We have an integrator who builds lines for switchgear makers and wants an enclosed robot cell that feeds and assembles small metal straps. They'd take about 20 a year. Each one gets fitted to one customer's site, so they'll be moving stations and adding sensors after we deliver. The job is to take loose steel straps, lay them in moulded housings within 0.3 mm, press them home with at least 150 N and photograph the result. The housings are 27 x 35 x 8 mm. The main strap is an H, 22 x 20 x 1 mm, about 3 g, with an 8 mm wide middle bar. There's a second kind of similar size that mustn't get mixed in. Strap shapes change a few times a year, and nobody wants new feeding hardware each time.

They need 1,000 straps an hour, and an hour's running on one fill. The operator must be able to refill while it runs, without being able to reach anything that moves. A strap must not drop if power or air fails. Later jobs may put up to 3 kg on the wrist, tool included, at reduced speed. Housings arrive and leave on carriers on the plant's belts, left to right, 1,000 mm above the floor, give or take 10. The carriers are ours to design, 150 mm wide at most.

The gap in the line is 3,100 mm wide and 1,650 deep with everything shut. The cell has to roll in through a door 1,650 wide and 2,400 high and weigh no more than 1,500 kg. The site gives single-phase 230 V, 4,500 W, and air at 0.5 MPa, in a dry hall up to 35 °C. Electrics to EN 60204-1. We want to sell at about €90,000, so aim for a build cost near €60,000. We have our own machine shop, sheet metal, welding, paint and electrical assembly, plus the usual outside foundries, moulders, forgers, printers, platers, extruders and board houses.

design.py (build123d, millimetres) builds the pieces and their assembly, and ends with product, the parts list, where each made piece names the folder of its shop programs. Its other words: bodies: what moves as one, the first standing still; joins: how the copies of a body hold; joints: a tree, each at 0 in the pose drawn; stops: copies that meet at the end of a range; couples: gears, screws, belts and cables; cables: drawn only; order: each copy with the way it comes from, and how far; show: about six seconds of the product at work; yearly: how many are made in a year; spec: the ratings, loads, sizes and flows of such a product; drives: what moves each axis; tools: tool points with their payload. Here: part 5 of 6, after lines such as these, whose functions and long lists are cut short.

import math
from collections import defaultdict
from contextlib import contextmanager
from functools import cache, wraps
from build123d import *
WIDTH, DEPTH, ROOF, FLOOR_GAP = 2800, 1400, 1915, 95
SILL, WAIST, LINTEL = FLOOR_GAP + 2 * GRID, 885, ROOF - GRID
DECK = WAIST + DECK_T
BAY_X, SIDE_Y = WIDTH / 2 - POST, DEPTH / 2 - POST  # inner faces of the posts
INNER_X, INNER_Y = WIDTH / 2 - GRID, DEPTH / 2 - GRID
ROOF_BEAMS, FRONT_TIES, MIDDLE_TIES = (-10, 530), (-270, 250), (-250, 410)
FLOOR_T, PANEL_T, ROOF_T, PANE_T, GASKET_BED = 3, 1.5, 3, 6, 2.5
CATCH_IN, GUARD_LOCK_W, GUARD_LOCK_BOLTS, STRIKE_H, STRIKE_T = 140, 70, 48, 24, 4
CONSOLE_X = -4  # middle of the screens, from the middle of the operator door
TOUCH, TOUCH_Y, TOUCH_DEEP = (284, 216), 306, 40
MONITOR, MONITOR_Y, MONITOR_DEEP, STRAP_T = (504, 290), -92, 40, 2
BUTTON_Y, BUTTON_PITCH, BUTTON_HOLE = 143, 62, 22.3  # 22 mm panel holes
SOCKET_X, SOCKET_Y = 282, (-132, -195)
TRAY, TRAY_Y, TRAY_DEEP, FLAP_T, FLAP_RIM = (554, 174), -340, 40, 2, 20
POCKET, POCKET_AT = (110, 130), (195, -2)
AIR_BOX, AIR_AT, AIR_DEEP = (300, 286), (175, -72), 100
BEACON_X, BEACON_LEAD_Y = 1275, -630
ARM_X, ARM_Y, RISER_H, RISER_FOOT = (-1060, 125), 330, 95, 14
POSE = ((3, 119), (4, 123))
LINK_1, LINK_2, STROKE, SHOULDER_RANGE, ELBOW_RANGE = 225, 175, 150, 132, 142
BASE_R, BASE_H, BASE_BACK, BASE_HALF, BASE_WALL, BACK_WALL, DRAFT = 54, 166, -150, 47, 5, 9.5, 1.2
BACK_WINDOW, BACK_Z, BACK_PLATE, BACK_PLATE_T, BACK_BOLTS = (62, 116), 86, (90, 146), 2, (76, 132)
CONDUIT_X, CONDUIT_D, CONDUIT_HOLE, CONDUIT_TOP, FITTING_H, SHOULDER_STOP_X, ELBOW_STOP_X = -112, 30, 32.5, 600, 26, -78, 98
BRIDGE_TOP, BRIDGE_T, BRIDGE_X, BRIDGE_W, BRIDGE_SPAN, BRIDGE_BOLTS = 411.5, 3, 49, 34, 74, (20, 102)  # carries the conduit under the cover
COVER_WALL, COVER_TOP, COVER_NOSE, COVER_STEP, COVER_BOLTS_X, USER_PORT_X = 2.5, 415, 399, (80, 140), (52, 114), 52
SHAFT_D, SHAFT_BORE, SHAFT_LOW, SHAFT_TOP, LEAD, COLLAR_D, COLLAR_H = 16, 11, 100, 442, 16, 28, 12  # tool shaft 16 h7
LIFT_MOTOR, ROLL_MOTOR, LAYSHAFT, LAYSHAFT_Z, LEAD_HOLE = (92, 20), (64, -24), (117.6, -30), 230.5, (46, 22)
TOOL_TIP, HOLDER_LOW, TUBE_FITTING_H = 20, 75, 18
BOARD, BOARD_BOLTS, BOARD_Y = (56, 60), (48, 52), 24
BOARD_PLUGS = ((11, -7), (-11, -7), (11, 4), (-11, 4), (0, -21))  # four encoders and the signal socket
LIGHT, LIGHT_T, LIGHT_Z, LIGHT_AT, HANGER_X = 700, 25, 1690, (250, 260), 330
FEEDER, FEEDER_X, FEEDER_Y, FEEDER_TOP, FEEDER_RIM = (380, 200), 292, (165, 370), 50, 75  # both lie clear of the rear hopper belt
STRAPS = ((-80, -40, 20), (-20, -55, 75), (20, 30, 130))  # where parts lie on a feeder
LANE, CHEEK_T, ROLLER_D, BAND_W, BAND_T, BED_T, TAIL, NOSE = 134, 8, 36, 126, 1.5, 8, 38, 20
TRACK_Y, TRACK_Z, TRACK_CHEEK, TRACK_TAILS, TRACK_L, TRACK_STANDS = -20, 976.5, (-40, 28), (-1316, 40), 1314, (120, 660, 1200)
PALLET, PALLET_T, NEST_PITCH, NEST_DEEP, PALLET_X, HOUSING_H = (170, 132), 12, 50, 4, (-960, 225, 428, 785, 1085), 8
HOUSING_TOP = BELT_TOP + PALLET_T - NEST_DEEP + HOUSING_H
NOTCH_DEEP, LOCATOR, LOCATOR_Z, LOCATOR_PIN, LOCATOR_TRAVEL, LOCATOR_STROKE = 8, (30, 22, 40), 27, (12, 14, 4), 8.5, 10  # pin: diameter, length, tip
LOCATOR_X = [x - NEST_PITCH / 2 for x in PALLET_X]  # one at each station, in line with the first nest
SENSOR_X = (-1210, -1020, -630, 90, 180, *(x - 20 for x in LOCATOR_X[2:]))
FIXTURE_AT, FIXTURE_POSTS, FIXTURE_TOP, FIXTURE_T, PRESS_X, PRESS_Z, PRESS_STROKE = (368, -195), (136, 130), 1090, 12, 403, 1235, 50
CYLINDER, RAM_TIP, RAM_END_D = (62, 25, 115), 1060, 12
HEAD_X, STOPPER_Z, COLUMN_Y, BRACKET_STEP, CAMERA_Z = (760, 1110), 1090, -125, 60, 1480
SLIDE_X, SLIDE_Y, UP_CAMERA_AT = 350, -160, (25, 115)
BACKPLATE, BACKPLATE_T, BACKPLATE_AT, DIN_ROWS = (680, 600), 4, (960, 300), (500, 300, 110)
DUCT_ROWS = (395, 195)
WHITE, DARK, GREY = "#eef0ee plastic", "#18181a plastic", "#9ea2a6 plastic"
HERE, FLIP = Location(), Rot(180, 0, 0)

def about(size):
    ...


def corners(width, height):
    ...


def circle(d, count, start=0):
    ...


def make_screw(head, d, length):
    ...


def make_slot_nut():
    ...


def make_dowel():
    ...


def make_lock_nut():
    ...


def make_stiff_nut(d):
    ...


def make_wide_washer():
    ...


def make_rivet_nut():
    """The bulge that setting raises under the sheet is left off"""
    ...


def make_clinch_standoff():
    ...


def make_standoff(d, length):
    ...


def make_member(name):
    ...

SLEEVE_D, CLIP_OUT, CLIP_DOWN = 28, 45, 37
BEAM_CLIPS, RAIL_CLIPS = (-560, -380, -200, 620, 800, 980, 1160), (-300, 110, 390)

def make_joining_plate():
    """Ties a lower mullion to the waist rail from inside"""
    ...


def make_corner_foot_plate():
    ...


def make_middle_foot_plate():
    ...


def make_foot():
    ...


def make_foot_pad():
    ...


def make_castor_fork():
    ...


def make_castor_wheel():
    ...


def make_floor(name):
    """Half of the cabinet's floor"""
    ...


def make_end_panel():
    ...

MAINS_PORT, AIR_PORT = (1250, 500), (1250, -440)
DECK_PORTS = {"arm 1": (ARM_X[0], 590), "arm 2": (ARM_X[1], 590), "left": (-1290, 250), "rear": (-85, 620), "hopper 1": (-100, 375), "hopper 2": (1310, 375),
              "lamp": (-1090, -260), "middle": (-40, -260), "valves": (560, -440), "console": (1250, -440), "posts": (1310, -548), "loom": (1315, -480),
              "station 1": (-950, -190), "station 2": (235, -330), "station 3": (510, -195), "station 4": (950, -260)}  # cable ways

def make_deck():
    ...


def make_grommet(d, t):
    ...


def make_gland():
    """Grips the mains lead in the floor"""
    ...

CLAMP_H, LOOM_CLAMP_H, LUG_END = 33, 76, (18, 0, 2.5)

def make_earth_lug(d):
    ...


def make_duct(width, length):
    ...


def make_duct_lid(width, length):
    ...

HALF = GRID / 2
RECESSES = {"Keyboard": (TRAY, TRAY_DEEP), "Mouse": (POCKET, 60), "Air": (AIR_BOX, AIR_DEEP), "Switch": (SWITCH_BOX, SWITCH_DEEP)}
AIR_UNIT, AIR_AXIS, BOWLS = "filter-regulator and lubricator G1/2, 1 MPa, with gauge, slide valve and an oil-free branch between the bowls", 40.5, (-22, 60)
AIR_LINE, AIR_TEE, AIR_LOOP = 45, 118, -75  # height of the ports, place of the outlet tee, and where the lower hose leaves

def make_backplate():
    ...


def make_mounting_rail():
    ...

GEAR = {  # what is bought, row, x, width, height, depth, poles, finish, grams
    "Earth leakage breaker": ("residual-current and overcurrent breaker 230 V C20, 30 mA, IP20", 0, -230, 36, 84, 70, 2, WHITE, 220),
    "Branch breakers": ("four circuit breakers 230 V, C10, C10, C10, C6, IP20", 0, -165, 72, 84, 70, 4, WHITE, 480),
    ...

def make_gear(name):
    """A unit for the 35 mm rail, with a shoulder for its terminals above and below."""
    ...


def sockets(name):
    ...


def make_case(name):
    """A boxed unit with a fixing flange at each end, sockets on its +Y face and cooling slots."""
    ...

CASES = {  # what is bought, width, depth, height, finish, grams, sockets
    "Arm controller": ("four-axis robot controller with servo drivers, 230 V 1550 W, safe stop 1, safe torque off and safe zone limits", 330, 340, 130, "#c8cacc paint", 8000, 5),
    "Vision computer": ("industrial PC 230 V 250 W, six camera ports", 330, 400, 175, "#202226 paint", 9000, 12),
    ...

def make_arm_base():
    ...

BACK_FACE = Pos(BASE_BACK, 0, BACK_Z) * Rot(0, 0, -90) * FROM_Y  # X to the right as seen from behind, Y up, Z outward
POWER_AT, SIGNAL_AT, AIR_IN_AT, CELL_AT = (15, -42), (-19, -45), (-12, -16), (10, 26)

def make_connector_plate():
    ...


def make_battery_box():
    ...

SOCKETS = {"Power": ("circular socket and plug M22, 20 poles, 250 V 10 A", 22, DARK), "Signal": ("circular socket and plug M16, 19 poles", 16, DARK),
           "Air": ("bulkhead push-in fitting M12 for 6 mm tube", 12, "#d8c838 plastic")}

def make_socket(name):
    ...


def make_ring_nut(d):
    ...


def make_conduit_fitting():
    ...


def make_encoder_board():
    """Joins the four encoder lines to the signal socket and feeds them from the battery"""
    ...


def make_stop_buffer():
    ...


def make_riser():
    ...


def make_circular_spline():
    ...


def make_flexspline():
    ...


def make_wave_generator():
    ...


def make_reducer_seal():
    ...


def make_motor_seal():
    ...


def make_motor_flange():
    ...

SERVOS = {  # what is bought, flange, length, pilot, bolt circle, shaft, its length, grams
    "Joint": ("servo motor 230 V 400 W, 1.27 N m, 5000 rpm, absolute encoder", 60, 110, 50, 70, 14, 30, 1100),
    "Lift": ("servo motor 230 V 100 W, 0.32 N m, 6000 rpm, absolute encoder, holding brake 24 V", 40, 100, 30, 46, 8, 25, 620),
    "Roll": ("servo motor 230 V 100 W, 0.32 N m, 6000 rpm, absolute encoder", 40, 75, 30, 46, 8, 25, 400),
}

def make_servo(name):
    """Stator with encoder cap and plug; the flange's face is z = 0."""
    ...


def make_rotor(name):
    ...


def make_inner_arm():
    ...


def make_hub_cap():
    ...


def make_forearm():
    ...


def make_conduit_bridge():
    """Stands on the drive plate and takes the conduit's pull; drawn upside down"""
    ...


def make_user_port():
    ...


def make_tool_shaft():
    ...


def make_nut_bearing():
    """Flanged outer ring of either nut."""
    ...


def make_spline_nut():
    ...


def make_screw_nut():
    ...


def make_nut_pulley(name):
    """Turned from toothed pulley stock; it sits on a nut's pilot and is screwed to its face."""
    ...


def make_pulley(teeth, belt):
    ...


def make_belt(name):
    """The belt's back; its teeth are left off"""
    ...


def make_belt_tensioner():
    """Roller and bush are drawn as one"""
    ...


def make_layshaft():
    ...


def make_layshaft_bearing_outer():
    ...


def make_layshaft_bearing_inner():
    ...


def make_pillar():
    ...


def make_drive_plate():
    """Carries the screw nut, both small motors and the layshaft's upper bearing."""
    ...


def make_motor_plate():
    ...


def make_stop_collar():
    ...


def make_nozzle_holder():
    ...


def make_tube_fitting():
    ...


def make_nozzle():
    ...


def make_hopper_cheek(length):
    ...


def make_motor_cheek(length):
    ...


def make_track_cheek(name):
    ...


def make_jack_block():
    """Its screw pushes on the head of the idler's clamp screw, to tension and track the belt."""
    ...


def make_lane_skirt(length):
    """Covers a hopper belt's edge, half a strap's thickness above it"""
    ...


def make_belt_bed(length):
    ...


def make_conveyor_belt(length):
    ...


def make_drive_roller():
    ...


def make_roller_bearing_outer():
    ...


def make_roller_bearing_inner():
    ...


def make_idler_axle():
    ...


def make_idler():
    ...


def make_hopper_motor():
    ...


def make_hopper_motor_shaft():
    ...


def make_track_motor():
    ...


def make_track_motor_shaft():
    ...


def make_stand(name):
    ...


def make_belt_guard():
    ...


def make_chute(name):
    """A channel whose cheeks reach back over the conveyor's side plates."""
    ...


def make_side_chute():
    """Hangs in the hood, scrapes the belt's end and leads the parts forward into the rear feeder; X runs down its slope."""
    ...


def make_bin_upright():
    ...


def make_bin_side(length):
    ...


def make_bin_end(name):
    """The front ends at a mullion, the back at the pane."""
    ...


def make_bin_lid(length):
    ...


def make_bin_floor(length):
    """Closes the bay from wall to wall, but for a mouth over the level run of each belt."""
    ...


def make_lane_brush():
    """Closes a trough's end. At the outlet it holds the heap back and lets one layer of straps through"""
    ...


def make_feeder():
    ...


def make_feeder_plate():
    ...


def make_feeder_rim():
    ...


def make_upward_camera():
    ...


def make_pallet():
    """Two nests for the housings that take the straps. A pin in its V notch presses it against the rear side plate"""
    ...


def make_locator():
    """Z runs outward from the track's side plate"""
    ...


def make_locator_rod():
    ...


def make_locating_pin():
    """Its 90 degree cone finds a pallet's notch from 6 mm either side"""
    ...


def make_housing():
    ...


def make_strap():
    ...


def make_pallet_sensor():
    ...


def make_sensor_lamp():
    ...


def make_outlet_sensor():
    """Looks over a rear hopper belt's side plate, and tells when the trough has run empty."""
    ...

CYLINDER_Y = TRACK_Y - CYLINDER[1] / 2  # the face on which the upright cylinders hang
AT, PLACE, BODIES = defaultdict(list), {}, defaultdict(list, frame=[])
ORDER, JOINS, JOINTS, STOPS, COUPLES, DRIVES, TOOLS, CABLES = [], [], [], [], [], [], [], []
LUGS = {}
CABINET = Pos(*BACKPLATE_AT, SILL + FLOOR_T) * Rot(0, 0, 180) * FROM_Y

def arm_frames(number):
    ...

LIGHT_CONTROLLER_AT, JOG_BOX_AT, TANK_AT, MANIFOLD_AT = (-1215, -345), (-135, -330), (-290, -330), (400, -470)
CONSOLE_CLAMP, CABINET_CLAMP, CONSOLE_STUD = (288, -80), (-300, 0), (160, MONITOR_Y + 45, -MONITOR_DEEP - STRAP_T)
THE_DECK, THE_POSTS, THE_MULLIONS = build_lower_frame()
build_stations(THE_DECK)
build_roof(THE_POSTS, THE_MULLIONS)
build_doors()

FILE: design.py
# ================================================================ cables and hoses
# Supply rails
#   230 V 20 A: mains lead 3 x 2.5 mm2 > isolator > breaker C20, 30 mA > filter > four branch breakers. Its earth core passes the isolator uncut
#     to the earth terminals, and from there to backplate, frame, deck and both wired doors; the arms are earthed through their power cables.
#   230 V 2 x 7 A: breakers C10 > terminals > arm controllers, which stay on through every stop.
#   230 V 2 A: breaker C6 > vision computer, monitor, light controller.
#   24 V 40 A, 52 A peak: breaker C10 > power supply > 2 x 10 mm2 > feed and fuse terminals. The loads come to 29 A, and to 32 A while a belt starts, as the PLC starts them singly:
#     fuse 32 A > two safety contactors in series > 2 x 6 mm2 > belt drivers (2 x 3.2 A + 4 x 1.6 A, twice that at peak);
#     fuses 4 A > four feeders (10 A); fuses 2 A > PLC, safety relay, network switch, guard locks, valves, sensors, touchscreen, beacon, fans (6 A).
#   Air 0.5 MPa: hose 10 mm > slide valve > filter, regulator > lubricator > tee > dump valves > manifold's valves and valve island.
#     The ejectors take oil-free air from the branch ahead of the lubricator, which no dump valve cuts.
#   Vacuum -60 kPa, once for each arm: ejector > check valve, with one chamber of the reservoir > latching release valve and vacuum switch > air socket
#     > conduit > user port > fitting in the tool shaft > nozzle. The chamber keeps the grip if air or power fails.
#     A second tube from the release valve joins it in the user port, and blows the part off.
# Drivers and inputs
#   Shoulder and elbow motors (400 W, 8 A peak), lift and roll motors (100 W, 3 A peak), lift brake (24 V 0.3 A): servo drivers and brake output
#     of the arm's controller > power cable 20 x 0.75 mm2 > power socket > leads in the base and the conduit.
#   Four absolute encoders (5 V, battery 3.6 V behind a 50 mA fuse and a diode): controller > signal cable > signal socket > encoder board > leads in the base and the conduit.
#   Track motors (60 W) and hopper motors (30 W): belt drivers, 4 A each, 8 A peak > six cables > terminals > one cable a motor.
#   Feeders (2.5 A each), beacon, jog box, the first five pallet sensors, two outlet sensors, buttons: PLC > terminals > one cable each.
#   Five locators: valve island > one tube each. Their reed switches and the last three pallet sensors: its inputs; its cable > terminals > PLC.
#   Reed switches and pressure switch: manifold's inputs; the manifold's cable > terminals > PLC.
#   Three stop buttons and six guard locks: two channels > safety relay. Its instant contacts start the controllers' safe stop 1, which brakes the arms
#     under power in 0.15 s; 0.5 s later it opens their torque-off inputs, the contactors and the dump valves, and only then sends the current that frees the doors.
#     With a door open the controllers allow teaching at safe low speed. Blue button: reset.
#   Six cameras: vision computer's PoE ports. Two area lights (3 A each): light controller. Two fans: terminals.
ORANGE, EARTH, TUBE = "#d9731a plastic", "#8fae2c plastic", "#f2f4f4 plastic"
BEND = 3.5  # least radius, in diameters
BODY_OF = {title: body for body, titles in BODIES.items() for title in titles}
TAKEN = defaultdict(int)


def next_place(what):
    TAKEN[what] += 1
    return TAKEN[what] - 1


def framed(frame, body, *points):
    return [(body, (frame * Pos(*p)).position) for p in points]


def still(*points):
    return framed(HERE, "frame", *points)


def on_copy(title, *points):
    return framed(PLACE[title], BODY_OF[title], *points)


def rounded_run(corners_, radius):
    """Points and directions along a run of straights whose corners are rounded."""
    corners_ = [c for k, c in enumerate(corners_) if not k or (c[1] - corners_[k - 1][1]).length > 0.1]
    legs = [b[1] - a[1] for a, b in zip(corners_, corners_[1:])]
    ways = [leg.normalized() for leg in legs]
    slopes = [0, *(math.tan(math.radians(a.get_angle(b)) / 2) for a, b in zip(ways, ways[1:])), 0]
    run = [(*corners_[0], ways[0])]
    for k, (body, corner) in enumerate(corners_[1:-1], 1):
        if slopes[k] > 0.01:
            r = min(radius, *(legs[i].length / (slopes[i] + slopes[i + 1]) for i in (k - 1, k)))
            before, after = ways[k - 1], ways[k]
            middle = corner + (after - before).normalized() * r * (math.hypot(1, slopes[k]) - 1)
            run += [(body, corner - before * r * slopes[k], before), *[(body, middle, (before + after).normalized())] * (slopes[k] > 0.45), (body, corner + after * r * slopes[k], after)]
    run.append((*corners_[-1], ways[-1]))
    inner = [p for p, after in zip(run[1:], run[2:]) if min((p[1] - after[1]).length, (p[1] - run[0][1]).length) > 1]
    return [run[0], *inner, run[-1]]


def listed(body, at, way):
    return [body, [round(v, 2) + 0 for v in at], [round(v, 4) + 0 for v in way]]


def laid_along(d, finish, *runs):
    CABLES.append({"d": d, "finish": finish, "through": [listed(*p) for run in runs for p in run]})


def cable(d, finish, run, radius=0):
    laid_along(d, finish, rounded_run(run, radius or BEND * d))


def from_lug(name, rise):
    """Out of an earth lug, and away from what it is screwed to."""
    x, y, z = LUG_END
    return on_copy(LUGS[name], (x, y, z), (x + 20, y, z), (x + 20, y, rise))


def end_of(run):
    return tuple(run[-1][1])


# ---------------------------------------------------------------- ways under the deck and in the cabinet
PORT_SPOTS = [(0, 0), *circle(24, 8)]
CROSS_Z, LOOM_Z, LOOM_PITCH = 855, 745, 8
ROOF_LOOM_Y, ROOF_LOOM_Z = ROOF_BEAMS[1] + HALF + CLIP_OUT, LINTEL + HALF - CLIP_DOWN


def down_port(run, port):
    """Carries a run on, at its height, to a free place in a deck port, and down to the level between the bearers."""
    k = next_place(port)
    x, y = (a + b for a, b in zip(DECK_PORTS[port], PORT_SPOTS[k]))
    return run + still((x, y, end_of(run)[2]), (x, y, CROSS_Z - 6 * k))


def loom(run, goal):
    """Joins a run under the deck to goal, a run whose start is reached from straight above."""
    (x, _, z), (goal_x, y, _) = end_of(run), tuple(goal[0][1])
    if abs(x - goal_x) < 80:
        return run + still((goal_x, y, z)) + goal
    level = LOOM_Z - LOOM_PITCH * next_place((round(y), x > goal_x))
    return run + still((x, y, z), (x, y, level), (goal_x, y, level)) + goal


def terminal(side):
    """From the foot of the backplate's left or right edge up into a free terminal."""
    level, layer = divmod(next_place(("terminals", side)), 3)
    low, z = DIN_ROWS[2] - GEAR["Terminals"][4] / 2, 10 + LOOM_PITCH * layer
    x, y = -side * (171 - 12 * level), low - 24 - 7 * level
    return framed(CABINET, "frame", (-side * (290 + LOOM_PITCH * level), y, z), (x, y, z), (x, low, z))


def to_terminals(d, run, port, finish=DARK):
    run = down_port(run, port)
    cable(d, finish, loom(run, terminal(1 if end_of(run)[0] > BACKPLATE_AT[0] else -1)))


def case_socket(title, reach=None):
    """Into the next free socket of a boxed unit."""
    name, k = title.rpartition("-")[0], next_place(title)
    deep, high = CASES[name][2:4]
    x = sockets(name)[k]
    return on_copy(title, (x, deep / 2 + (reach or 50 + 10 * k), high / 2), (x, deep / 2 + 10, high / 2))


def to_case(d, run, port, title, finish=DARK):
    cable(d, finish, loom(down_port(run, port), case_socket(title)))


def along_floor(d, finish, start, title):
    """From the backplate's left edge along the floor to a boxed unit."""
    goal, (_, y, z) = case_socket(title, 170 + 10 * next_place("floor")), end_of(start)
    x = BACKPLATE_AT[0] - BACKPLATE[0] / 2 - 10 * TAKEN["floor"]
    cable(d, finish, start + still((x, y, z), (x, goal[0][1].Y, z)) + goal)


def pole(name, side, x, z):
    """A pole on the top or bottom of a unit on the rails, and the duct that it faces."""
    y = DIN_ROWS[GEAR[name][1]] + side * GEAR[name][4] / 2
    return (x, y, z), (x, min(DUCT_ROWS, key=lambda row: abs(row - y)), z)


def wire_cabinet():
    for d, finish, one, other, z in (
            (7, DARK, ("Earth leakage breaker", -1, -225), ("Mains filter", -1, -100), 14), (6, DARK, ("Branch breakers", -1, -150), ("Power supply", -1, 100), 22),
            (6, DARK, ("Branch breakers", -1, -175), ("Terminals", 1, -175), 14), (6, DARK, ("Branch breakers", -1, -175), ("Terminals", 1, -175), 22),
            (6, DARK, ("Branch breakers", -1, -150), ("Terminals", 1, -150), 30), (8.5, GREY, ("Power supply", -1, 150), ("Terminals", 1, 25), 16),
            (7, ORANGE, ("Contactors", -1, -25), ("Terminals", 1, -25), 16), (7, ORANGE, ("Contactors", -1, 25), ("Belt drivers", 1, 75), 26),
            (4, GREY, ("Safety relay", -1, 225), ("Contactors", -1, 50), 18), (6, GREY, ("Safety relay", -1, 225), ("Terminals", 1, 0), 26),
            (4, GREY, ("Network switch", -1, 0), ("Terminals", 1, 0), 14), (4, GREY, ("PLC", -1, -125), ("Terminals", 1, -100), 14),
            (6, GREY, ("PLC", -1, -200), ("Terminals", 1, -125), 18), (6, GREY, ("PLC", -1, -150), ("Terminals", 1, -75), 22),
            (4, GREY, ("PLC", -1, -100), ("Belt drivers", -1, 50), 22), (4, GREY, ("PLC", -1, -75), ("Network switch", -1, -25), 30),
            *((6, ORANGE, ("Belt drivers", -1, x), ("Terminals", 1, x), 28) for x in range(50, 200, 25))):
        a, b = pole(*one, z), pole(*other, z)
        round_ends = [(math.copysign(270, b[0][0]), end[1][1], z) for end in (a, b)] if a[1][1] != b[1][1] else []
        cable(d, finish, framed(CABINET, "frame", *a, *round_ends, *b[::-1]))
    top = lambda name: pole(name, 1, GEAR[name][2], 24)[0]
    over = lambda name: (GEAR[name][2], DIN_ROWS[0] + 85, 24)
    cable(6, DARK, framed(CABINET, "frame", top("Mains filter"), over("Mains filter"), over("Branch breakers"), top("Branch breakers")))
    x, y = MAINS_PORT
    cable(10, DARK, still((x, y, 0), (x, y, 270), (x - 180, y, 340), (x - 180, y + 20, 490)) + on_copy("Contact block-9", (0, -110, -33), (0, -20, -33)))
    cable(10, DARK, on_copy("Contact block-9", (0, 20, -33), (0, 90, -33), (0, 90, -110)) + framed(CABINET, "frame", (-50, 560, 260), (-50, 600, 170), (GEAR["Earth leakage breaker"][2], 600, 110), (GEAR["Earth leakage breaker"][2], 600, 24), top("Earth leakage breaker")))
    door = lambda *p: on_copy("Cabinet door-1", *p)
    leads = ((DARK, on_copy("Fan-1", (0, -60, -30), (0, -110, -30)) + door((250, 47, 31.5))), (DARK, on_copy("Fan-2", (0, 60, -30), (0, 100, -30)) + door((260, 47, 31.5))),
             (EARTH, on_copy("Contact block-9", (-15, 0, -40), (-50, 0, -40))), (EARTH, from_lug("cabinet door", 56)))
    for k, ((finish, start), (u, v)) in enumerate(zip(leads, corners(4, 4))):  # through the clamp, and on in a bow that lets the door open
        x, z, goal, level = u - CABINET_CLAMP[0], PANEL_T + LOOM_CLAMP_H + v, terminal(1), 345 - 6 * k
        bow = still((1250, 590, level + 50), (1130, 540, level + 30), (1130, 450, level), (goal[0][1].X, goal[0][1].Y, level))
        cable(4, finish, start + door((x, 47, z), (x, -40, z)) + bow + goal)
    cable(4, EARTH, loom(from_lug("deck", 60), terminal(-1)))
    cable(4, EARTH, on_copy(LUGS["backplate"], LUG_END) + framed(CABINET, "frame", (230, DIN_ROWS[2] - 36, LUG_END[2]), (230, DIN_ROWS[2], 22), (180, DIN_ROWS[2], 22)))
    cable(4, EARTH, from_lug("frame", 130) + framed(CABINET, "frame", (-230, DIN_ROWS[2], 22), (-180, DIN_ROWS[2], 22)))
    for k, title in enumerate(("Arm controller-1", "Arm controller-2", "Vision computer-1")):
        along_floor(8, DARK, terminal(-1)[:0:-1], title)
        port = (GEAR["Network switch"][2], DIN_ROWS[1] + 20 - 20 * k)
        along_floor(5, "#2a62b0 plastic", framed(CABINET, "frame", (*port, 95), (*port, 125 - 7 * k), (port[0], 20, 125 - 7 * k)), title)
        if k < 2:
            along_floor(6, GREY, terminal(-1)[:0:-1], title)
    along_floor(5, GREY, terminal(-1)[:0:-1], "Valve island-1")

# ---------------------------------------------------------------- arms
def wire_arm(number):
    n, (base, inner, fore) = number + 1, arm_frames(number)
    in_base, in_fore = lambda *p: framed(base, "frame", *p), lambda *p: framed(fore, f"forearm {n}", *p)
    at_plate = lambda *p: framed(base * BACK_FACE, "frame", *p)

    def arch(u=0, v=0):
        """The conduit's bow, or a lead's way in it: u outward from the bow's middle line, v across."""
        return (in_base((CONDUIT_X - u, v, CONDUIT_TOP - 130 + u / 2)) + framed(inner, f"inner arm {n}", (20 - u / 2, v, CONDUIT_TOP + u), (LINK_1 + u, v, CONDUIT_TOP + u))
                + framed(inner, f"forearm {n}", (LINK_1 + u, v, BRIDGE_TOP + 8)))

    def through_conduit(d, finish, start, u, v, rest):
        """start leaves the back plate, rest follows from under the forearm's fitting."""
        foot = in_base((CONDUIT_X - u, v, (base.inverse() * Pos(start[0][1])).position.Z), (CONDUIT_X - u, v, BASE_H))
        under = framed(inner, f"forearm {n}", (LINK_1 + u, v, BRIDGE_TOP - 12), (LINK_1 + u, v, BRIDGE_TOP - (26 if d < 6 else 38)))
        laid_along(d, finish, rounded_run(start + foot, BEND * d), rounded_run(foot[1:] + arch(u, v), 120 + u)[1:], rounded_run(under + rest, BEND * d))

    cable(CONDUIT_D, "#1c242a plastic", in_base((CONDUIT_X, 0, BASE_H + 8)) + arch(), 120)
    inside, board = BACK_PLATE_T - 10, BACK_PLATE_T - 9.6
    power = [at_plate((POWER_AT[0] + u, POWER_AT[1] + v, inside)) for u, v in corners(8, 8)]
    encoders = [at_plate((u, BOARD_Y + v, board)) for u, v in BOARD_PLUGS[:4]]
    motor_plug = -SERVOS["Joint"][1] / 2 - 8
    for finish, start, z in ((ORANGE, power[0], 57), (GREY, encoders[0], 39)):
        y, level = list((base.inverse() * Pos(start[0][1])).position)[1:]
        cable(4, finish, start + in_base((-90, y, level), (-65, 0, z), (motor_plug, 0, z)))
    down_hole = lambda u, v, z: [(LEAD_HOLE[0] + u, LEAD_HOLE[1] + v, COVER_TOP - 44), (LEAD_HOLE[0] + u, LEAD_HOLE[1] + v, z)]
    ends = [[(motor_plug + 4, v, COVER_TOP - 44), (motor_plug + 4, v, 351)] for v in (-3, 3)]
    ends += [[*down_hole(u, 3, z), (LIFT_MOTOR[0] - 28, LEAD_HOLE[1] + 3, z)] for u, z in ((3, 263), (-3, 254))]
    ends += [[*down_hole(u, -3, z), (ROLL_MOTOR[0] - 2, ROLL_MOTOR[1] + 28, z)] for u, z in ((3, 286), (-3, 274))]
    for k, (u, v) in enumerate(circle(14, 6, 30)):
        through_conduit(4, (ORANGE, GREY)[k % 2], (power, encoders)[k % 2][1 + k // 2], u, v, in_fore(*ends[k]))
    through_conduit(6, TUBE, at_plate((*AIR_IN_AT, inside)), 0, 0, in_fore((USER_PORT_X, 0, BRIDGE_TOP - 38), (USER_PORT_X, 0, BRIDGE_TOP - 9)))
    plug = (BOARD_PLUGS[4][0], BOARD_Y + BOARD_PLUGS[4][1])
    cable(5, GREY, at_plate((*SIGNAL_AT, inside), (*SIGNAL_AT, -30), (*plug, -30), (*plug, board)))
    cable(2.5, "#c02020 plastic", at_plate((CELL_AT[0], CELL_AT[1] + 14, BACK_PLATE_T), (CELL_AT[0], CELL_AT[1] + 14, board + 1.6)))
    cable(6, TUBE, in_fore((USER_PORT_X, -8, BRIDGE_TOP + 44), (USER_PORT_X, -8, COVER_TOP + 140)) + framed(fore, f"lift {n}", (LINK_2, 0, SHAFT_TOP + 90), (LINK_2, 0, SHAFT_LOW + TUBE_FITTING_H)), 60)
    outside = lambda name: on_copy(f"{name} socket-{n}", (0, 0, 1.4 * SOCKETS[name][1]), (0, 0, 1.4 * SOCKETS[name][1] + 20))
    to_case(11, outside("Power"), f"arm {n}", f"Arm controller-{n}")
    to_case(8, outside("Signal"), f"arm {n}", f"Arm controller-{n}")
    ejector = down_port(valve_port(6 + number, 0, -1, 30 + 10 * number) + still((DECK_PORTS["valves"][0], MANIFOLD_AT[1] - 72 - 10 * number, DECK + 30)), "valves")
    cable(6, TUBE, loom(down_port(outside("Air"), f"arm {n}"), under_port(ejector)))
    beside = CONDUIT_D / 2 + 4  # the blow-off tube is tied along the outside of the conduit
    bow = in_fore((USER_PORT_X, 8, BRIDGE_TOP + 44)) + arch(0, beside)[-2::-1] + in_base((CONDUIT_X, beside, BASE_H + 130))
    tail = bow[-1:] + in_base((CONDUIT_X, beside, BASE_H + 70), (BASE_BACK - 50, beside, BASE_H - 10))
    valve = down_port(valve_port(6 + number, 0, 1, 20 - 10 * number) + still((DECK_PORTS["valves"][0] - 40, MANIFOLD_AT[1] + 62 - 10 * number, DECK + 30)), "valves")
    laid_along(6, TUBE, rounded_run(bow, 120), rounded_run(loom(down_port(tail, f"arm {n}"), under_port(valve)), BEND * 6)[1:])


# ---------------------------------------------------------------- stations
def valve_port(valve, level, side, reach):
    """Out of a valve's front or rear face."""
    x, z = 14 * (valve - 3.5), 30 - 9 * level
    return on_copy("Valve manifold-1", (x, side * 42, z), (x, side * (42 + reach), z))


def under_port(run):
    """Turns a run that has come down a deck port into the goal of another."""
    x, y, _ = end_of(run)
    return still((x, y, LOOM_Z + 40)) + run[::-1]


def wire_stations():
    low = DECK + 24
    for number, x in enumerate(ARM_X):
        n, port_y = number + 1, DECK_PORTS["arm 1"][1]
        edge = x + FEEDER_X - FEEDER[0] / 2 + 8
        for y, u in zip(FEEDER_Y, (87, 94)):
            to_terminals(6, still((edge, y + 60, low), (x + u, y + 60, low), (x + u, port_y - 40, low)), f"arm {n}")
        to_case(5, on_copy(f"Upward camera-{n}", (-35, 0, 24)) + still((x - 110, UP_CAMERA_AT[1], low), (x - 110, port_y, low)), f"arm {n}", "Vision computer-1")
        run = on_copy(f"Outlet sensor-{n}", (0, 26, 3), (0, 26, 20))
        u, y, _ = end_of(run)
        to_terminals(3, run + still((u, y, low), (x + 70, y, low)), f"arm {n}")
        motor = on_copy(f"Track motor-{n}", (0, 0, 141), (0, 0, 165))
        to_terminals(6, motor + still((TRACK_TAILS[1], 300, DECK + 40), (TRACK_TAILS[1] - 15, port_y, DECK + 40)) * number, ("left", "arm 2")[number])
        for k in (1, 2):
            to_terminals(6, on_copy(f"Hopper motor-{2 * number + k}", (0, 0, -114), (0, 0, -150)), f"hopper {n}")
        rear_x, rear_y = DECK_PORTS["rear"]
        level = ROOF_LOOM_Z - 22 * number
        overhead = lambda k: still(*[(u, ROOF_LOOM_Y - 4 + 8 * k, level) for u in (x + LIGHT_AT[0] + 60 * k, rear_x - 8 + 16 * number)])
        camera = on_copy(f"Camera-{3 + number}", (0, 56, 14.5)) + still((x + LIGHT_AT[0], LIGHT_AT[1], ROOF_LOOM_Z))
        if number:
            corners_ = [(u, y, ROOF_LOOM_Z) for u, y in ((x + LIGHT_AT[0], ROOF_LOOM_Y), (DECK_PORTS["loom"][0], ROOF_LOOM_Y), DECK_PORTS["loom"])]
            port = still((*DECK_PORTS["loom"], DECK))
            laid_along(6, DARK, rounded_run(camera + still(*corners_) + port, 90), rounded_run(loom(down_port(port, "loom"), case_socket("Vision computer-1")), BEND * 6)[1:])
            cable(SLEEVE_D, DARK, still((corners_[0][0] + 100, *corners_[0][1:]), *corners_[1:]) + port, 90)  # the sleeve round it
        else:
            to_case(6, camera + overhead(0), "rear", "Vision computer-1")
            cable(SLEEVE_D, DARK, still(*[(u, ROOF_LOOM_Y, level) for u in (BEAM_CLIPS[0] - 80, BEAM_CLIPS[2] + 60)]))
        light = on_copy(f"Light frame-{n}", (60, 120, LIGHT_T)) + still((x + LIGHT_AT[0] + 60, LIGHT_AT[1] + 120, level)) + overhead(1)
        cable(6, DARK, loom(down_port(light, "rear"), under_port(down_port(case_socket("Light controller-1", 45)[::-1], "lamp"))))
    for d, finish in ((7, DARK), (5, GREY)):
        to_terminals(d, case_socket("Light controller-1", 60)[::-1], "lamp", finish)
    y, ports = TRACK_Y - LANE / 2 - CHEEK_T - 5, ("station 1", "station 2", "station 3", "station 4", "station 4")
    for k, x in enumerate(SENSOR_X):
        run = on_copy(f"Pallet sensor-{k + 1}", (-30, 0, 5), (-45, 0, 5)) + still((x - 45, y, DECK + 16))
        if k < 5:
            to_terminals(3, run + still((x - 45, y - 40 - 6 * k, DECK + 16)), "lamp" if x < 0 else "middle")
        else:
            to_case(3, run[:-1] + still((x - 45, y, low), (x - 45, DECK_PORTS[ports[k - 3]][1], low)), ports[k - 3], "Valve island-1")
    for k, port in enumerate(ports):
        for u, d, finish in ((-5, 4, TUBE), (5, 3, GREY)):
            run = on_copy(f"Locator-{k + 1}", (u, 0, LOCATOR[2]), (u, 0, LOCATOR[2] + 25))
            x, v, _ = end_of(run)
            to_case(d, run + still((x, v, DECK + 36 + u), (x, DECK_PORTS[port][1] + u, DECK + 36 + u)), port, "Valve island-1", finish)
    to_terminals(6, on_copy("Jog box-1", (0, 50, 90), (0, 80, 90)), "middle")
    for k, x in enumerate(HEAD_X):
        camera = on_copy(f"Camera-{k + 1}", (0, 56, 14.5), (0, 150, 14.5))
        x, _, z = end_of(camera)
        to_case(6, camera + still((x, COLUMN_Y - 100, z), (x, COLUMN_Y - 100, DECK + 30), (x, DECK_PORTS["valves"][1] + 20 * k, DECK + 30)), "valves", "Vision computer-1")
    to_terminals(5, on_copy("Valve manifold-1", (55, 0, 26), (90, 0, 26)), "valves")
    cable(4, DARK, on_copy("Pressure switch-1", (0, -96, 11), (0, -150, 11)) + still((FIXTURE_AT[0] - 110, MANIFOLD_AT[1], DECK + 26)) + on_copy("Valve manifold-1", (-55, 0, 26)))
    cable(4, TUBE, on_copy("Pressure switch-1", (10, -96, 11), (10, -140, 11)) + still((FIXTURE_AT[0] - 100, MANIFOLD_AT[1] + 75, DECK + 21)) + valve_port(5, 1, 1, 33)[::-1])
    for k, v in enumerate(about(14)):
        y = MANIFOLD_AT[1] - 90 - 10 * k
        cable(6, TUBE, on_copy("Vacuum tank-1", (62, v, 26), (100 + 2 * v, v, 26)) + still((TANK_AT[0] + 100 + 2 * v, y, DECK + 21)) + valve_port(6 + k, 1, -1, 48 + 10 * k)[::-1])


def pipe_cylinders():
    """Two tubes and a lead for the reed switches run from the manifold to each cylinder."""
    for k, (d, finish) in enumerate(((4, DARK), (4, DARK), (3, GREY))):
        start = lambda valve, reach: valve_port(valve, k * 0.7, 1, reach + 6 * (2 - k))
        run, z = start(0, 30), FIXTURE_TOP + 5 + 6 * k
        x, y, _ = end_of(run)
        port, left = (34, 56, 0)[k], FIXTURE_AT[0] - 160 - 6 * k
        cable(d, (TUBE, TUBE, GREY)[k], run + still((x, y, z), (left, y, z), (left, y, z + 95), (SLIDE_X + port, y, z + 60)) + on_copy("Slide body-1", (port, -46 if k < 2 else -28, 52)), 40)
        port = ((45, 12.5, 20), (45, 12.5, 100), (31, 12.5, 60))[k]
        run = start(1, 60)
        x, y, _ = end_of(run)
        bow = on_copy("Cylinder-1", (70 + 6 * k, -50 - 6 * k, port[2] - 20), (-55, -50 - 6 * k, 60), (-55, -50 - 6 * k, -10))
        cable(d, finish, run + still((x, y, PRESS_Z - 10), (PRESS_X - 75, FIXTURE_AT[1], PRESS_Z - 10)) + bow[::-1] + on_copy("Cylinder-1", (70 + 6 * k, *port[1:]), port), 30)
        for valve in (2, 3, 4):
            run, out = start(valve, 70 - 18 * (valve - 2)), 92 + 6 * k
            top = on_copy(f"Cylinder-{valve}", (out, COLUMN_Y - CYLINDER_Y - 30, port[2]), (out, *port[1:]), port)
            (_, y, z), (x, column_y, _) = end_of(run), tuple(top[0][1])
            cable(d, finish, run + still((MANIFOLD_AT[0] + 100, -360 - 18 * (valve - 4), z), (x, -360 - 18 * (valve - 4), z), (x, column_y, z)) + top)


def pipe_air_unit():
    unit_ = lambda *p: on_copy("Air unit-1", *p)
    left, x, y = -AIR_BOX[0] / 2 - 50, *AIR_PORT
    behind = lambda level: unit_((left, level, AIR_AXIS), (left, level, -40), (110, level, -40))
    cable(10, DARK, unit_((-122, AIR_LINE, AIR_AXIS)) + behind(AIR_LINE) + still((x - 120, y - 50, 440), (x - 120, y + 100, 390), (x, y + 100, 320), (x, y, 270), (x, y, 0)))
    top = AIR_BOX[1] / 2 + 50
    hoses = (unit_((AIR_TEE, 72, AIR_AXIS), (AIR_TEE, top, AIR_AXIS), (AIR_TEE, top, -60)), unit_((0, AIR_LINE, -14), (0, AIR_LINE, -70), (110, AIR_LINE, -70)))
    for k, hose in enumerate(hoses):  # to the valves, and to the ejectors
        inlet = down_port(on_copy("Valve manifold-1", (55, 30 - 60 * k, 30), (80, 30 - 60 * k, 30)), "valves")
        x, y, _ = end_of(inlet)
        cable(10, DARK, hose + still((1290, y, 520 + 40 * k), (1180, y, 680 + 20 * k), (x, y, 680 + 20 * k)) + inlet[::-1], 35)
    bow = unit_((AIR_TEE, 24, AIR_AXIS), (AIR_TEE, -120, AIR_AXIS), (-75, -120, AIR_AXIS), (-130, AIR_LOOP, AIR_AXIS)) + behind(AIR_LOOP)
    inlet = case_socket("Valve island-1")
    x, y, _ = end_of(inlet[:1])
    cable(10, DARK, bow + still((1290, -480, 430), (1180, y, 480), (x, y, 480)) + inlet, 35)


def wire_console():
    """The leads on the operator door gather in a clamp, and lie in a loop above the deck that lets the door open."""
    door = lambda *p: framed(PLACE["Operator panel-1"] * Rot(0, 180, 0), "operator door", *p)

    def gathered(u, y, start):
        k = next_place("door leads")
        x, z, level = CONSOLE_CLAMP[0] + 6 - 6 * (k // 2), 6 * (k % 2) - 3 - PANEL_T - LOOM_CLAMP_H, DECK + 100 - 8 * k
        run = door((u, y, start), (u, y, z), (x, y, z), (x, CONSOLE_CLAMP[1] - 30, z))
        x, y, _ = end_of(run)
        return run + still((x, y, level), (x, -535, level), (x - 110, -535, level), (x - 110, DECK_PORTS["console"][1], level))

    buttons = [CONSOLE_X + (k - 1.5) * BUTTON_PITCH for k in range(4)]
    back = -PANEL_T - 48
    to_terminals(6, gathered(100, TOUCH_Y, -TOUCH_DEEP), "console", GREY)
    to_terminals(5, gathered(buttons[2], BUTTON_Y + 10, back), "console", "#d8c020 plastic")
    to_terminals(6, gathered(buttons[3], BUTTON_Y - 10, back), "console", GREY)
    for k, (a, b) in enumerate(((0, 1), (1, 3))):
        cable(4, GREY, door((buttons[a] + 5, BUTTON_Y - 20, -36), (buttons[a] + 5, BUTTON_Y - 42, -36), (buttons[b] - 5, BUTTON_Y - 42, -36), (buttons[b] - 5, BUTTON_Y - 20, -36)))
    to_terminals(6, gathered(110, MONITOR_Y + 90, -MONITOR_DEEP), "console")
    to_case(6, gathered(110, MONITOR_Y + 75, -MONITOR_DEEP), "console", "Vision computer-1")
    x, y, z = CONSOLE_STUD
    to_terminals(4, on_copy(LUGS["operator door"], LUG_END) + gathered(x + LUG_END[0] + 20, y, z - 1 - LUG_END[2]), "console", EARTH)
    cable(4, DARK, door(*[(SOCKET_X, y, z) for y, z in ((SOCKET_Y[1], back), (SOCKET_Y[1], -66), (SOCKET_Y[0] - 12, -66), (SOCKET_Y[0] - 12, back))]))
    to_case(5, door((SOCKET_X, SOCKET_Y[0] + 10, back), (SOCKET_X, SOCKET_Y[0] + 10, -130)) + still((1230, -SIDE_Y + 110, DECK + 130)), "console", "Vision computer-1")
    hole, floor = (CONSOLE_X + POCKET_AT[0], TRAY_Y + POCKET_AT[1] - 40), -2 * PANEL_T - TRAY_DEEP - RECESSES["Mouse"][1]
    for k, start in enumerate((on_copy("Keyboard-1", (-200, -30, 7), (-225, -30, 7), (-225, -60, 12)), on_copy("Mouse-1", (0, -28, 10), (0, -60, 12)))):
        u = hole[0] - 2 + 4 * k
        to_case(3, start + door((u, hole[1], -30), (u, hole[1], floor - 25)) + still((1000, -550, DECK + 100 + 6 * k), (1000, -470, DECK + 70 + 6 * k)), "console", "Vision computer-1")


def wire_guards():
    """The guard locks are chained along each roof rail, at the rear together with the two stop buttons."""
    lug = lambda k, side: on_copy(f"Guard catch-{k}", (side * GUARD_LOCK_W / 2, -36, 8), (side * 70, -36, 8))
    for a, b in ((1, 2), (2, 3), (3, 6)):
        cable(4, DARK, lug(a, -1) + lug(b, 1)[::-1])

    def from_stop(k, u):
        """Out of a rear stop's contact block and up to the level of the chain."""
        run = on_copy(f"Contact block-{k}", (u, 20, -33))
        return run + still((*end_of(run)[:2], LINTEL + HALF - 36))

    cable(4, DARK, from_stop(2, 0) + lug(4, 1)[::-1])
    cable(4, DARK, lug(4, -1) + from_stop(1, -6)[::-1])
    cable(4, DARK, from_stop(1, 6) + lug(5, 1)[::-1])
    post = BAY_X - 10, -SIDE_Y + 20
    to_terminals(4, lug(6, -1) + still((post[0] - 40, -INNER_Y + 8, LINTEL - 16), (*post, LINTEL - 16), (*post, DECK + 30)), "posts")
    to_terminals(5, on_copy("Beacon-1", (0, 13, 22)) + still((BEACON_X, BEACON_LEAD_Y, ROOF + 22), (BEACON_X, BEACON_LEAD_Y, LINTEL - 30), (post[0], post[1] + 8, LINTEL - 100), (post[0], post[1] + 8, DECK + 40)), "posts")
    box = [case_socket("Junction box-1", 30 + 10 * k) for k in range(2)]
    cable(4, DARK, lug(5, -1) + still((*tuple(box[0][0][1])[:2], LINTEL - 16)) + box[0])
    to_terminals(5, box[1][::-1] + still((*tuple(box[1][0][1])[:2], DECK + 24)), "left")


wire_cabinet()
for arm in range(len(ARM_X)):
    wire_arm(arm)
wire_stations()
pipe_cylinders()
pipe_air_unit()
wire_console()
wire_guards()


# ================================================================ the work cycle
def over(x, y, roll, arms=(1, 2)):
    """Joint values that bring the nozzles over a spot; x counts from each arm's own axis."""
    elbow = math.acos((x * x + (y - ARM_Y) ** 2 - LINK_1 ** 2 - LINK_2 ** 2) / (2 * LINK_1 * LINK_2))
    shoulder = math.atan2(x, ARM_Y - y) - math.atan2(LINK_2 * math.sin(elbow), LINK_1 + LINK_2 * math.cos(elbow))
    return {f"{name} {n}": round(value, 1) for n, pose in enumerate(POSE, 1) if n in arms
            for name, value in (("shoulder", math.degrees(shoulder) - pose[0]), ("elbow", math.degrees(elbow) - pose[1]), ("roll", roll))}


def nozzles_at(z):
    return {f"lift {n}": z - (DECK + RISER_H + TOOL_TIP) for n in (1, 2)}


def rams_at(z):
    return dict.fromkeys(("press", "head 1", "head 2"), RAM_TIP - z)


HOPPERS = [f"hopper {n} {lane}" for n in (1, 2) for lane in ("front", "rear")]
LOCATORS = [f"locator {n + 1}" for n in range(len(LOCATOR_X))]
PICKS = [over(FEEDER_X + STRAPS[1][0], y + STRAPS[1][1], -STRAPS[1][2], [n]) for n, y in enumerate(FEEDER_Y, 1)]  # one arm from its front feeder, one from its rear
SHOW = [
    {"move": {**PICKS[0], **PICKS[1], **dict.fromkeys(HOPPERS, 90), **dict.fromkeys(LOCATORS, LOCATOR_TRAVEL), "stopper": PRESS_STROKE}, "seconds": 0.8},
    {"move": {**nozzles_at(DECK + FEEDER_TOP + 1), **rams_at(HOUSING_TOP)}, "seconds": 0.6},
    {"move": {**nozzles_at(1060), **rams_at(RAM_TIP)}, "seconds": 0.6},
    {"move": {**over(*UP_CAMERA_AT, 90), "press slide": NEST_PITCH}, "seconds": 0.9},
    {"move": over(PALLET_X[0] - ARM_X[0] - NEST_PITCH / 2, TRACK_Y, 180), "seconds": 0.8},
    {"move": {**nozzles_at(HOUSING_TOP + 1), **rams_at(HOUSING_TOP)}, "seconds": 0.6},
    {"move": {**nozzles_at(1060), **rams_at(RAM_TIP), **dict.fromkeys(LOCATORS, 0), "stopper": 0}, "seconds": 0.6},
    {"move": {**dict.fromkeys([*over(*UP_CAMERA_AT, 0), "lift 1", "lift 2", "press slide"], 0), "track 1": 360, "track 2": 360}, "seconds": 1.1},
]

if __name__ == "__main__":
    assembly = Compound(children=[
        AT["Front sill"][0] * make_member("Front sill"),  # Front sill-1
        *[place * make_screw("Button", 8, 25) for place in AT["Button screw M8x25"]],  # Button screw M8x25
        *[place * make_member("Bearer") for place in AT["Bearer"]],  # Bearer
        AT["Rear sill"][0] * make_member("Rear sill"),  # Rear sill-1
        AT["Left floor"][0] * make_floor("Left"),  # Left floor-1
        *[place * make_slot_nut() for place in AT["Slot nut"]],  # Slot nut
        *[place * make_screw("Button", 6, 12) for place in AT["Button screw M6x12"]],  # Button screw M6x12
        AT["Right floor"][0] * make_floor("Right"),  # Right floor-1
        AT["Gland"][0] * make_gland(),  # Gland-1
        AT["Ring nut M20"][0] * make_ring_nut(20),  # Ring nut M20-1
        AT["Grommet 22x3"][0] * make_grommet(22, 3),  # Grommet 22x3-1
        *[place * make_rivet_nut() for place in AT["Rivet nut"]],  # Rivet nut
        AT["Backplate"][0] * make_backplate(),  # Backplate-1
        *[place * make_mounting_rail() for place in AT["Mounting rail"]],  # Mounting rail
        *[place * make_screw("Button", 4, 6) for place in AT["Button screw M4x6"]],  # Button screw M4x6
        AT["Earth leakage breaker"][0] * make_gear("Earth leakage breaker"),  # Earth leakage breaker-1
        AT["Branch breakers"][0] * make_gear("Branch breakers"),  # Branch breakers-1
        AT["Mains filter"][0] * make_gear("Mains filter"),  # Mains filter-1
        AT["Contactors"][0] * make_gear("Contactors"),  # Contactors-1
        AT["Power supply"][0] * make_gear("Power supply"),  # Power supply-1
        AT["Safety relay"][0] * make_gear("Safety relay"),  # Safety relay-1
        AT["PLC"][0] * make_gear("PLC"),  # PLC-1
        AT["Network switch"][0] * make_gear("Network switch"),  # Network switch-1
        AT["Belt drivers"][0] * make_gear("Belt drivers"),  # Belt drivers-1
        AT["Terminals"][0] * make_gear("Terminals"),  # Terminals-1
        AT["Earth lug M4"][0] * make_earth_lug(4),  # Earth lug M4-1
        *[place * make_duct(40, 500) for place in AT["Duct 40x500"]],  # Duct 40x500
        *[place * make_duct_lid(40, 500) for place in AT["Duct lid 40x500"]],  # Duct lid 40x500
        *[place * make_screw("Button", 5, 12) for place in AT["Button screw M5x12"]],  # Button screw M5x12
        *[place * make_case("Arm controller") for place in AT["Arm controller"]],  # Arm controller
        AT["Vision computer"][0] * make_case("Vision computer"),  # Vision computer-1
        AT["Valve island"][0] * make_case("Valve island"),  # Valve island-1
        *[place * make_member("Lower mullion") for place in AT["Lower mullion"]],  # Lower mullion
        AT["Front waist rail"][0] * make_member("Front waist rail"),  # Front waist rail-1
        *[place * make_member("Upper mullion") for place in AT["Upper mullion"]],  # Upper mullion
        AT["Rear waist rail"][0] * make_member("Rear waist rail"),  # Rear waist rail-1
        *[place * make_joining_plate() for place in AT["Joining plate"]],  # Joining plate
        *[place * make_screw("Button", 6, 16) for place in AT["Button screw M6x16"]],  # Button screw M6x16
        *[place * make_screw("Button", 6, 30) for place in AT["Button screw M6x30"]],  # Button screw M6x30
        *[place * make_member("Front post") for place in AT["Front post"]],  # Front post
        *[place * make_member("Rear post") for place in AT["Rear post"]],  # Rear post
        *[place * make_member("Side rail") for place in AT["Side rail"]],  # Side rail
        AT["Earth lug M6"][0] * make_earth_lug(6),  # Earth lug M6-1
        *[place * make_end_panel() for place in AT["End panel"]],  # End panel
        *[place * make_corner_foot_plate() for place in AT["Corner foot plate"]],  # Corner foot plate
        *[place * make_screw("Sunk", 8, 35) for place in AT["Sunk screw M8x35"]],  # Sunk screw M8x35
        *[place * make_foot() for place in AT["Foot"]],  # Foot
        *[place * make_foot_pad() for place in AT["Foot pad"]],  # Foot pad
        *[place * make_lock_nut() for place in AT["Lock nut"]],  # Lock nut
        *[place * make_castor_fork() for place in AT["Castor fork"]],  # Castor fork
        *[place * make_castor_wheel() for place in AT["Castor wheel"]],  # Castor wheel
        *[place * make_middle_foot_plate() for place in AT["Middle foot plate"]],  # Middle foot plate
        *[place * make_screw("Button", 6, 20) for place in AT["Button screw M6x20"]],  # Button screw M6x20
        AT["Deck"][0] * make_deck(),  # Deck-1
        *[place * make_grommet(44, 20) for place in AT["Grommet 44x20"]],  # Grommet 44x20
        *[place * make_earth_lug(5) for place in AT["Earth lug M5"]],  # Earth lug M5
        *[place * make_screw("Button", 5, 10) for place in AT["Button screw M5x10"]],  # Button screw M5x10
        *[place * make_screw("Cap", 6, 30) for place in AT["Cap screw M6x30"]],  # Cap screw M6x30
        *[place * make_screw("Set", 16, 16) for place in AT["Set screw M16x16"]],  # Set screw M16x16
        *[place * make_stand("Track") for place in AT["Track stand"]],  # Track stand
        *[place * make_track_cheek("Rear") for place in AT["Rear track cheek"]],  # Rear track cheek
        *[place * make_track_motor() for place in AT["Track motor"]],  # Track motor
        *[place * make_track_motor_shaft() for place in AT["Track motor shaft"]],  # Track motor shaft
        *[place * make_screw("Button", 4, 12) for place in AT["Button screw M4x12"]],  # Button screw M4x12
        *[place * make_belt_bed(1314) for place in AT["Belt bed 1314"]],  # Belt bed 1314
        *[place * make_screw("Button", 4, 20) for place in AT["Button screw M4x20"]],  # Button screw M4x20
        *[place * make_roller_bearing_outer() for place in AT["Roller bearing outer"]],  # Roller bearing outer
        *[place * make_roller_bearing_inner() for place in AT["Roller bearing inner"]],  # Roller bearing inner
        *[place * make_drive_roller() for place in AT["Drive roller"]],  # Drive roller
        *[place * make_idler_axle() for place in AT["Idler axle"]],  # Idler axle
        *[place * make_idler() for place in AT["Idler"]],  # Idler
        *[place * make_conveyor_belt(1314) for place in AT["Conveyor belt 1314"]],  # Conveyor belt 1314
        AT["Left track cheek"][0] * make_track_cheek("Left"),  # Left track cheek-1
        *[place * make_screw("Cap", 8, 20) for place in AT["Cap screw M8x20"]],  # Cap screw M8x20
        *[place * make_jack_block() for place in AT["Jack block"]],  # Jack block
        *[place * make_screw("Hex", 5, 45) for place in AT["Hex screw M5x45"]],  # Hex screw M5x45
        *[place * make_screw("Button", 4, 16) for place in AT["Button screw M4x16"]],  # Button screw M4x16
        *[place * make_screw("Set", 4, 6) for place in AT["Set screw M4x6"]],  # Set screw M4x6
        *[place * make_pallet_sensor() for place in AT["Pallet sensor"]],  # Pallet sensor
        *[place * make_sensor_lamp() for place in AT["Sensor lamp"]],  # Sensor lamp
        *[place * make_screw("Button", 3, 16) for place in AT["Button screw M3x16"]],  # Button screw M3x16
        *[place * make_locator() for place in AT["Locator"]],  # Locator
        *[place * make_locator_rod() for place in AT["Locator rod"]],  # Locator rod
        *[place * make_locating_pin() for place in AT["Locating pin"]],  # Locating pin
        *[place * make_stiff_nut(6) for place in AT["Stiff nut M6"]],  # Stiff nut M6
        AT["Right track cheek"][0] * make_track_cheek("Right"),  # Right track cheek-1
        AT["Duct 40x840"][0] * make_duct(40, 840),  # Duct 40x840-1
        AT["Duct lid 40x840"][0] * make_duct_lid(40, 840),  # Duct lid 40x840-1
        AT["Duct 40x920"][0] * make_duct(40, 920),  # Duct 40x920-1
        AT["Duct lid 40x920"][0] * make_duct_lid(40, 920),  # Duct lid 40x920-1
        *[place * make_pallet() for place in AT["Pallet"]],  # Pallet
        *[place * make_housing() for place in AT["Housing"]],  # Housing
        *[place * make_feeder() for place in AT["Feeder"]],  # Feeder
        *[place * make_feeder_plate() for place in AT["Feeder plate"]],  # Feeder plate
        *[place * make_feeder_rim() for place in AT["Feeder rim"]],  # Feeder rim
        *[place * make_strap() for place in AT["Strap"]],  # Strap
        *[place * make_upward_camera() for place in AT["Upward camera"]],  # Upward camera
        *[place * make_stand("Hopper") for place in AT["Hopper stand"]],  # Hopper stand
        AT["Motor cheek 415"][0] * make_motor_cheek(415),  # Motor cheek 415-1
        *[place * make_hopper_motor() for place in AT["Hopper motor"]],  # Hopper motor
        *[place * make_hopper_motor_shaft() for place in AT["Hopper motor shaft"]],  # Hopper motor shaft
        *[place * make_wide_washer() for place in AT["Wide washer"]],  # Wide washer
        AT["Belt bed 415"][0] * make_belt_bed(415),  # Belt bed 415-1
        AT["Conveyor belt 415"][0] * make_conveyor_belt(415),  # Conveyor belt 415-1
        AT["Hopper cheek 415"][0] * make_hopper_cheek(415),  # Hopper cheek 415-1
        *[place * make_lane_skirt(415) for place in AT["Lane skirt 415"]],  # Lane skirt 415
        *[place * make_pulley(28, 9) for place in AT["Pulley 28x9"]],  # Pulley 28x9
        *[place * make_screw("Set", 4, 5) for place in AT["Set screw M4x5"]],  # Set screw M4x5
        *[place * make_belt("Hopper") for place in AT["Hopper belt"]],  # Hopper belt
        *[place * make_standoff(4, 28) for place in AT["Standoff M4x28"]],  # Standoff M4x28
        *[place * make_belt_guard() for place in AT["Belt guard"]],  # Belt guard
        *[place * make_screw("Button", 4, 8) for place in AT["Button screw M4x8"]],  # Button screw M4x8
        *[place * make_chute("Chute") for place in AT["Chute"]],  # Chute
        AT["Motor cheek 700"][0] * make_motor_cheek(700),  # Motor cheek 700-1
        AT["Belt bed 700"][0] * make_belt_bed(700),  # Belt bed 700-1
        AT["Conveyor belt 700"][0] * make_conveyor_belt(700),  # Conveyor belt 700-1
        AT["Hopper cheek 700"][0] * make_hopper_cheek(700),  # Hopper cheek 700-1
        *[place * make_lane_skirt(700) for place in AT["Lane skirt 700"]],  # Lane skirt 700
        *[place * make_chute("Hood") for place in AT["Hood"]],  # Hood
        *[place * make_side_chute() for place in AT["Side chute"]],  # Side chute
        *[place * make_screw("Button", 3, 8) for place in AT["Button screw M3x8"]],  # Button screw M3x8
        *[place * make_stiff_nut(3) for place in AT["Stiff nut M3"]],  # Stiff nut M3
        *[place * make_outlet_sensor() for place in AT["Outlet sensor"]],  # Outlet sensor
        AT["Bin floor 400"][0] * make_bin_floor(400),  # Bin floor 400-1
        *[place * make_bin_upright() for place in AT["Bin upright"]],  # Bin upright
        *[place * make_screw("Sunk", 4, 16) for place in AT["Sunk screw M4x16"]],  # Sunk screw M4x16
        *[place * make_lane_brush() for place in AT["Lane brush"]],  # Lane brush
        AT["Bin side 400"][0] * make_bin_side(400),  # Bin side 400-1
        *[place * make_bin_end("front") for place in AT["Bin front"]],  # Bin front
        *[place * make_bin_end("back") for place in AT["Bin back"]],  # Bin back
        AT["Bin lid 400"][0] * make_bin_lid(400),  # Bin lid 400-1
        *[place * make_riser() for place in AT["Riser"]],  # Riser
        *[place * make_screw("Cap", 8, 30) for place in AT["Cap screw M8x30"]],  # Cap screw M8x30
        *[place * make_dowel() for place in AT["Dowel"]],  # Dowel
        *[place * make_arm_base() for place in AT["Arm base"]],  # Arm base
        *[place * make_conduit_fitting() for place in AT["Conduit fitting"]],  # Conduit fitting
        *[place * make_ring_nut(32) for place in AT["Ring nut M32"]],  # Ring nut M32
        *[place * make_motor_flange() for place in AT["Motor flange"]],  # Motor flange
        *[place * make_motor_seal() for place in AT["Motor seal"]],  # Motor seal
        *[place * make_servo("Joint") for place in AT["Joint motor"]],  # Joint motor
        *[place * make_rotor("Joint") for place in AT["Joint rotor"]],  # Joint rotor
        *[place * make_screw("Cap", 4, 16) for place in AT["Cap screw M4x16"]],  # Cap screw M4x16
        *[place * make_wave_generator() for place in AT["Wave generator"]],  # Wave generator
        *[place * make_screw("Cap", 4, 12) for place in AT["Cap screw M4x12"]],  # Cap screw M4x12
        *[place * make_reducer_seal() for place in AT["Reducer seal"]],  # Reducer seal
        *[place * make_circular_spline() for place in AT["Circular spline"]],  # Circular spline
        *[place * make_flexspline() for place in AT["Flexspline"]],  # Flexspline
        *[place * make_screw("Cap", 4, 25) for place in AT["Cap screw M4x25"]],  # Cap screw M4x25
        *[place * make_connector_plate() for place in AT["Connector plate"]],  # Connector plate
        *[place * make_clinch_standoff() for place in AT["Clinch standoff"]],  # Clinch standoff
        *[place * make_battery_box() for place in AT["Battery box"]],  # Battery box
        *[place * make_socket("Power") for place in AT["Power socket"]],  # Power socket

        *[place * make_ring_nut(22) for place in AT["Ring nut M22"]],  # Ring nut M22
        *[place * make_socket("Signal") for place in AT["Signal socket"]],  # Signal socket
        *[place * make_ring_nut(16) for place in AT["Ring nut M16"]],  # Ring nut M16
        *[place * make_socket("Air") for place in AT["Air socket"]],  # Air socket
        *[place * make_ring_nut(12) for place in AT["Ring nut M12"]],  # Ring nut M12
        *[place * make_encoder_board() for place in AT["Encoder board"]],  # Encoder board
        *[place * make_screw("Button", 3, 6) for place in AT["Button screw M3x6"]],  # Button screw M3x6
        *[place * make_screw("Button", 4, 10) for place in AT["Button screw M4x10"]],  # Button screw M4x10
        *[place * make_stop_buffer() for place in AT["Stop buffer"]],  # Stop buffer
        *[place * make_screw("Cap", 8, 25) for place in AT["Cap screw M8x25"]],  # Cap screw M8x25
        *[place * make_inner_arm() for place in AT["Inner arm"]],  # Inner arm
        *[place * make_screw("Cap", 5, 20) for place in AT["Cap screw M5x20"]],  # Cap screw M5x20
        *[place * make_hub_cap() for place in AT["Hub cap"]],  # Hub cap
        *[place * make_forearm() for place in AT["Forearm"]],  # Forearm
        *[place * make_nut_bearing() for place in AT["Nut bearing"]],  # Nut bearing
        *[place * make_spline_nut() for place in AT["Spline nut"]],  # Spline nut
        *[place * make_nut_pulley("Roll") for place in AT["Roll pulley"]],  # Roll pulley
        *[place * make_screw("Sunk", 3, 25) for place in AT["Sunk screw M3x25"]],  # Sunk screw M3x25
        *[place * make_layshaft_bearing_outer() for place in AT["Layshaft bearing outer"]],  # Layshaft bearing outer
        *[place * make_layshaft_bearing_inner() for place in AT["Layshaft bearing inner"]],  # Layshaft bearing inner
        *[place * make_layshaft() for place in AT["Layshaft"]],  # Layshaft
        *[place * make_pulley(16, 15) for place in AT["Pulley 16x15"]],  # Pulley 16x15
        *[place * make_belt("Second roll") for place in AT["Second roll belt"]],  # Second roll belt
        *[place * make_belt_tensioner() for place in AT["Belt tensioner"]],  # Belt tensioner
        *[place * make_screw("Cap", 4, 30) for place in AT["Cap screw M4x30"]],  # Cap screw M4x30
        *[place * make_pillar() for place in AT["Pillar"]],  # Pillar
        *[place * make_drive_plate() for place in AT["Drive plate"]],  # Drive plate
        *[place * make_screw_nut() for place in AT["Screw nut"]],  # Screw nut
        *[place * make_nut_pulley("Lift") for place in AT["Lift pulley"]],  # Lift pulley
        *[place * make_screw("Sunk", 3, 20) for place in AT["Sunk screw M3x20"]],  # Sunk screw M3x20
        *[place * make_motor_plate() for place in AT["Motor plate"]],  # Motor plate
        *[place * make_servo("Lift") for place in AT["Lift motor"]],  # Lift motor
        *[place * make_rotor("Lift") for place in AT["Lift rotor"]],  # Lift rotor
        *[place * make_screw("Cap", 4, 8) for place in AT["Cap screw M4x8"]],  # Cap screw M4x8
        *[place * make_servo("Roll") for place in AT["Roll motor"]],  # Roll motor
        *[place * make_rotor("Roll") for place in AT["Roll rotor"]],  # Roll rotor
        *[place * make_pulley(16, 9) for place in AT["Pulley 16x9"]],  # Pulley 16x9
        *[place * make_screw("Cap", 5, 80) for place in AT["Cap screw M5x80"]],  # Cap screw M5x80
        *[place * make_pulley(48, 9) for place in AT["Pulley 48x9"]],  # Pulley 48x9
        *[place * make_belt("First roll") for place in AT["First roll belt"]],  # First roll belt
        *[place * make_belt("Lift") for place in AT["Lift belt"]],  # Lift belt
        *[place * make_tool_shaft() for place in AT["Tool shaft"]],  # Tool shaft
        *[place * make_stop_collar() for place in AT["Stop collar"]],  # Stop collar
        *[place * make_screw("Set", 5, 6) for place in AT["Set screw M5x6"]],  # Set screw M5x6
        *[place * make_nozzle_holder() for place in AT["Nozzle holder"]],  # Nozzle holder
        *[place * make_tube_fitting() for place in AT["Tube fitting"]],  # Tube fitting
        *[place * make_screw("Set", 5, 10) for place in AT["Set screw M5x10"]],  # Set screw M5x10
        *[place * make_nozzle() for place in AT["Nozzle"]],  # Nozzle
        *[place * make_conduit_bridge() for place in AT["Conduit bridge"]],  # Conduit bridge
        *[place * make_user_port() for place in AT["User port"]],  # User port
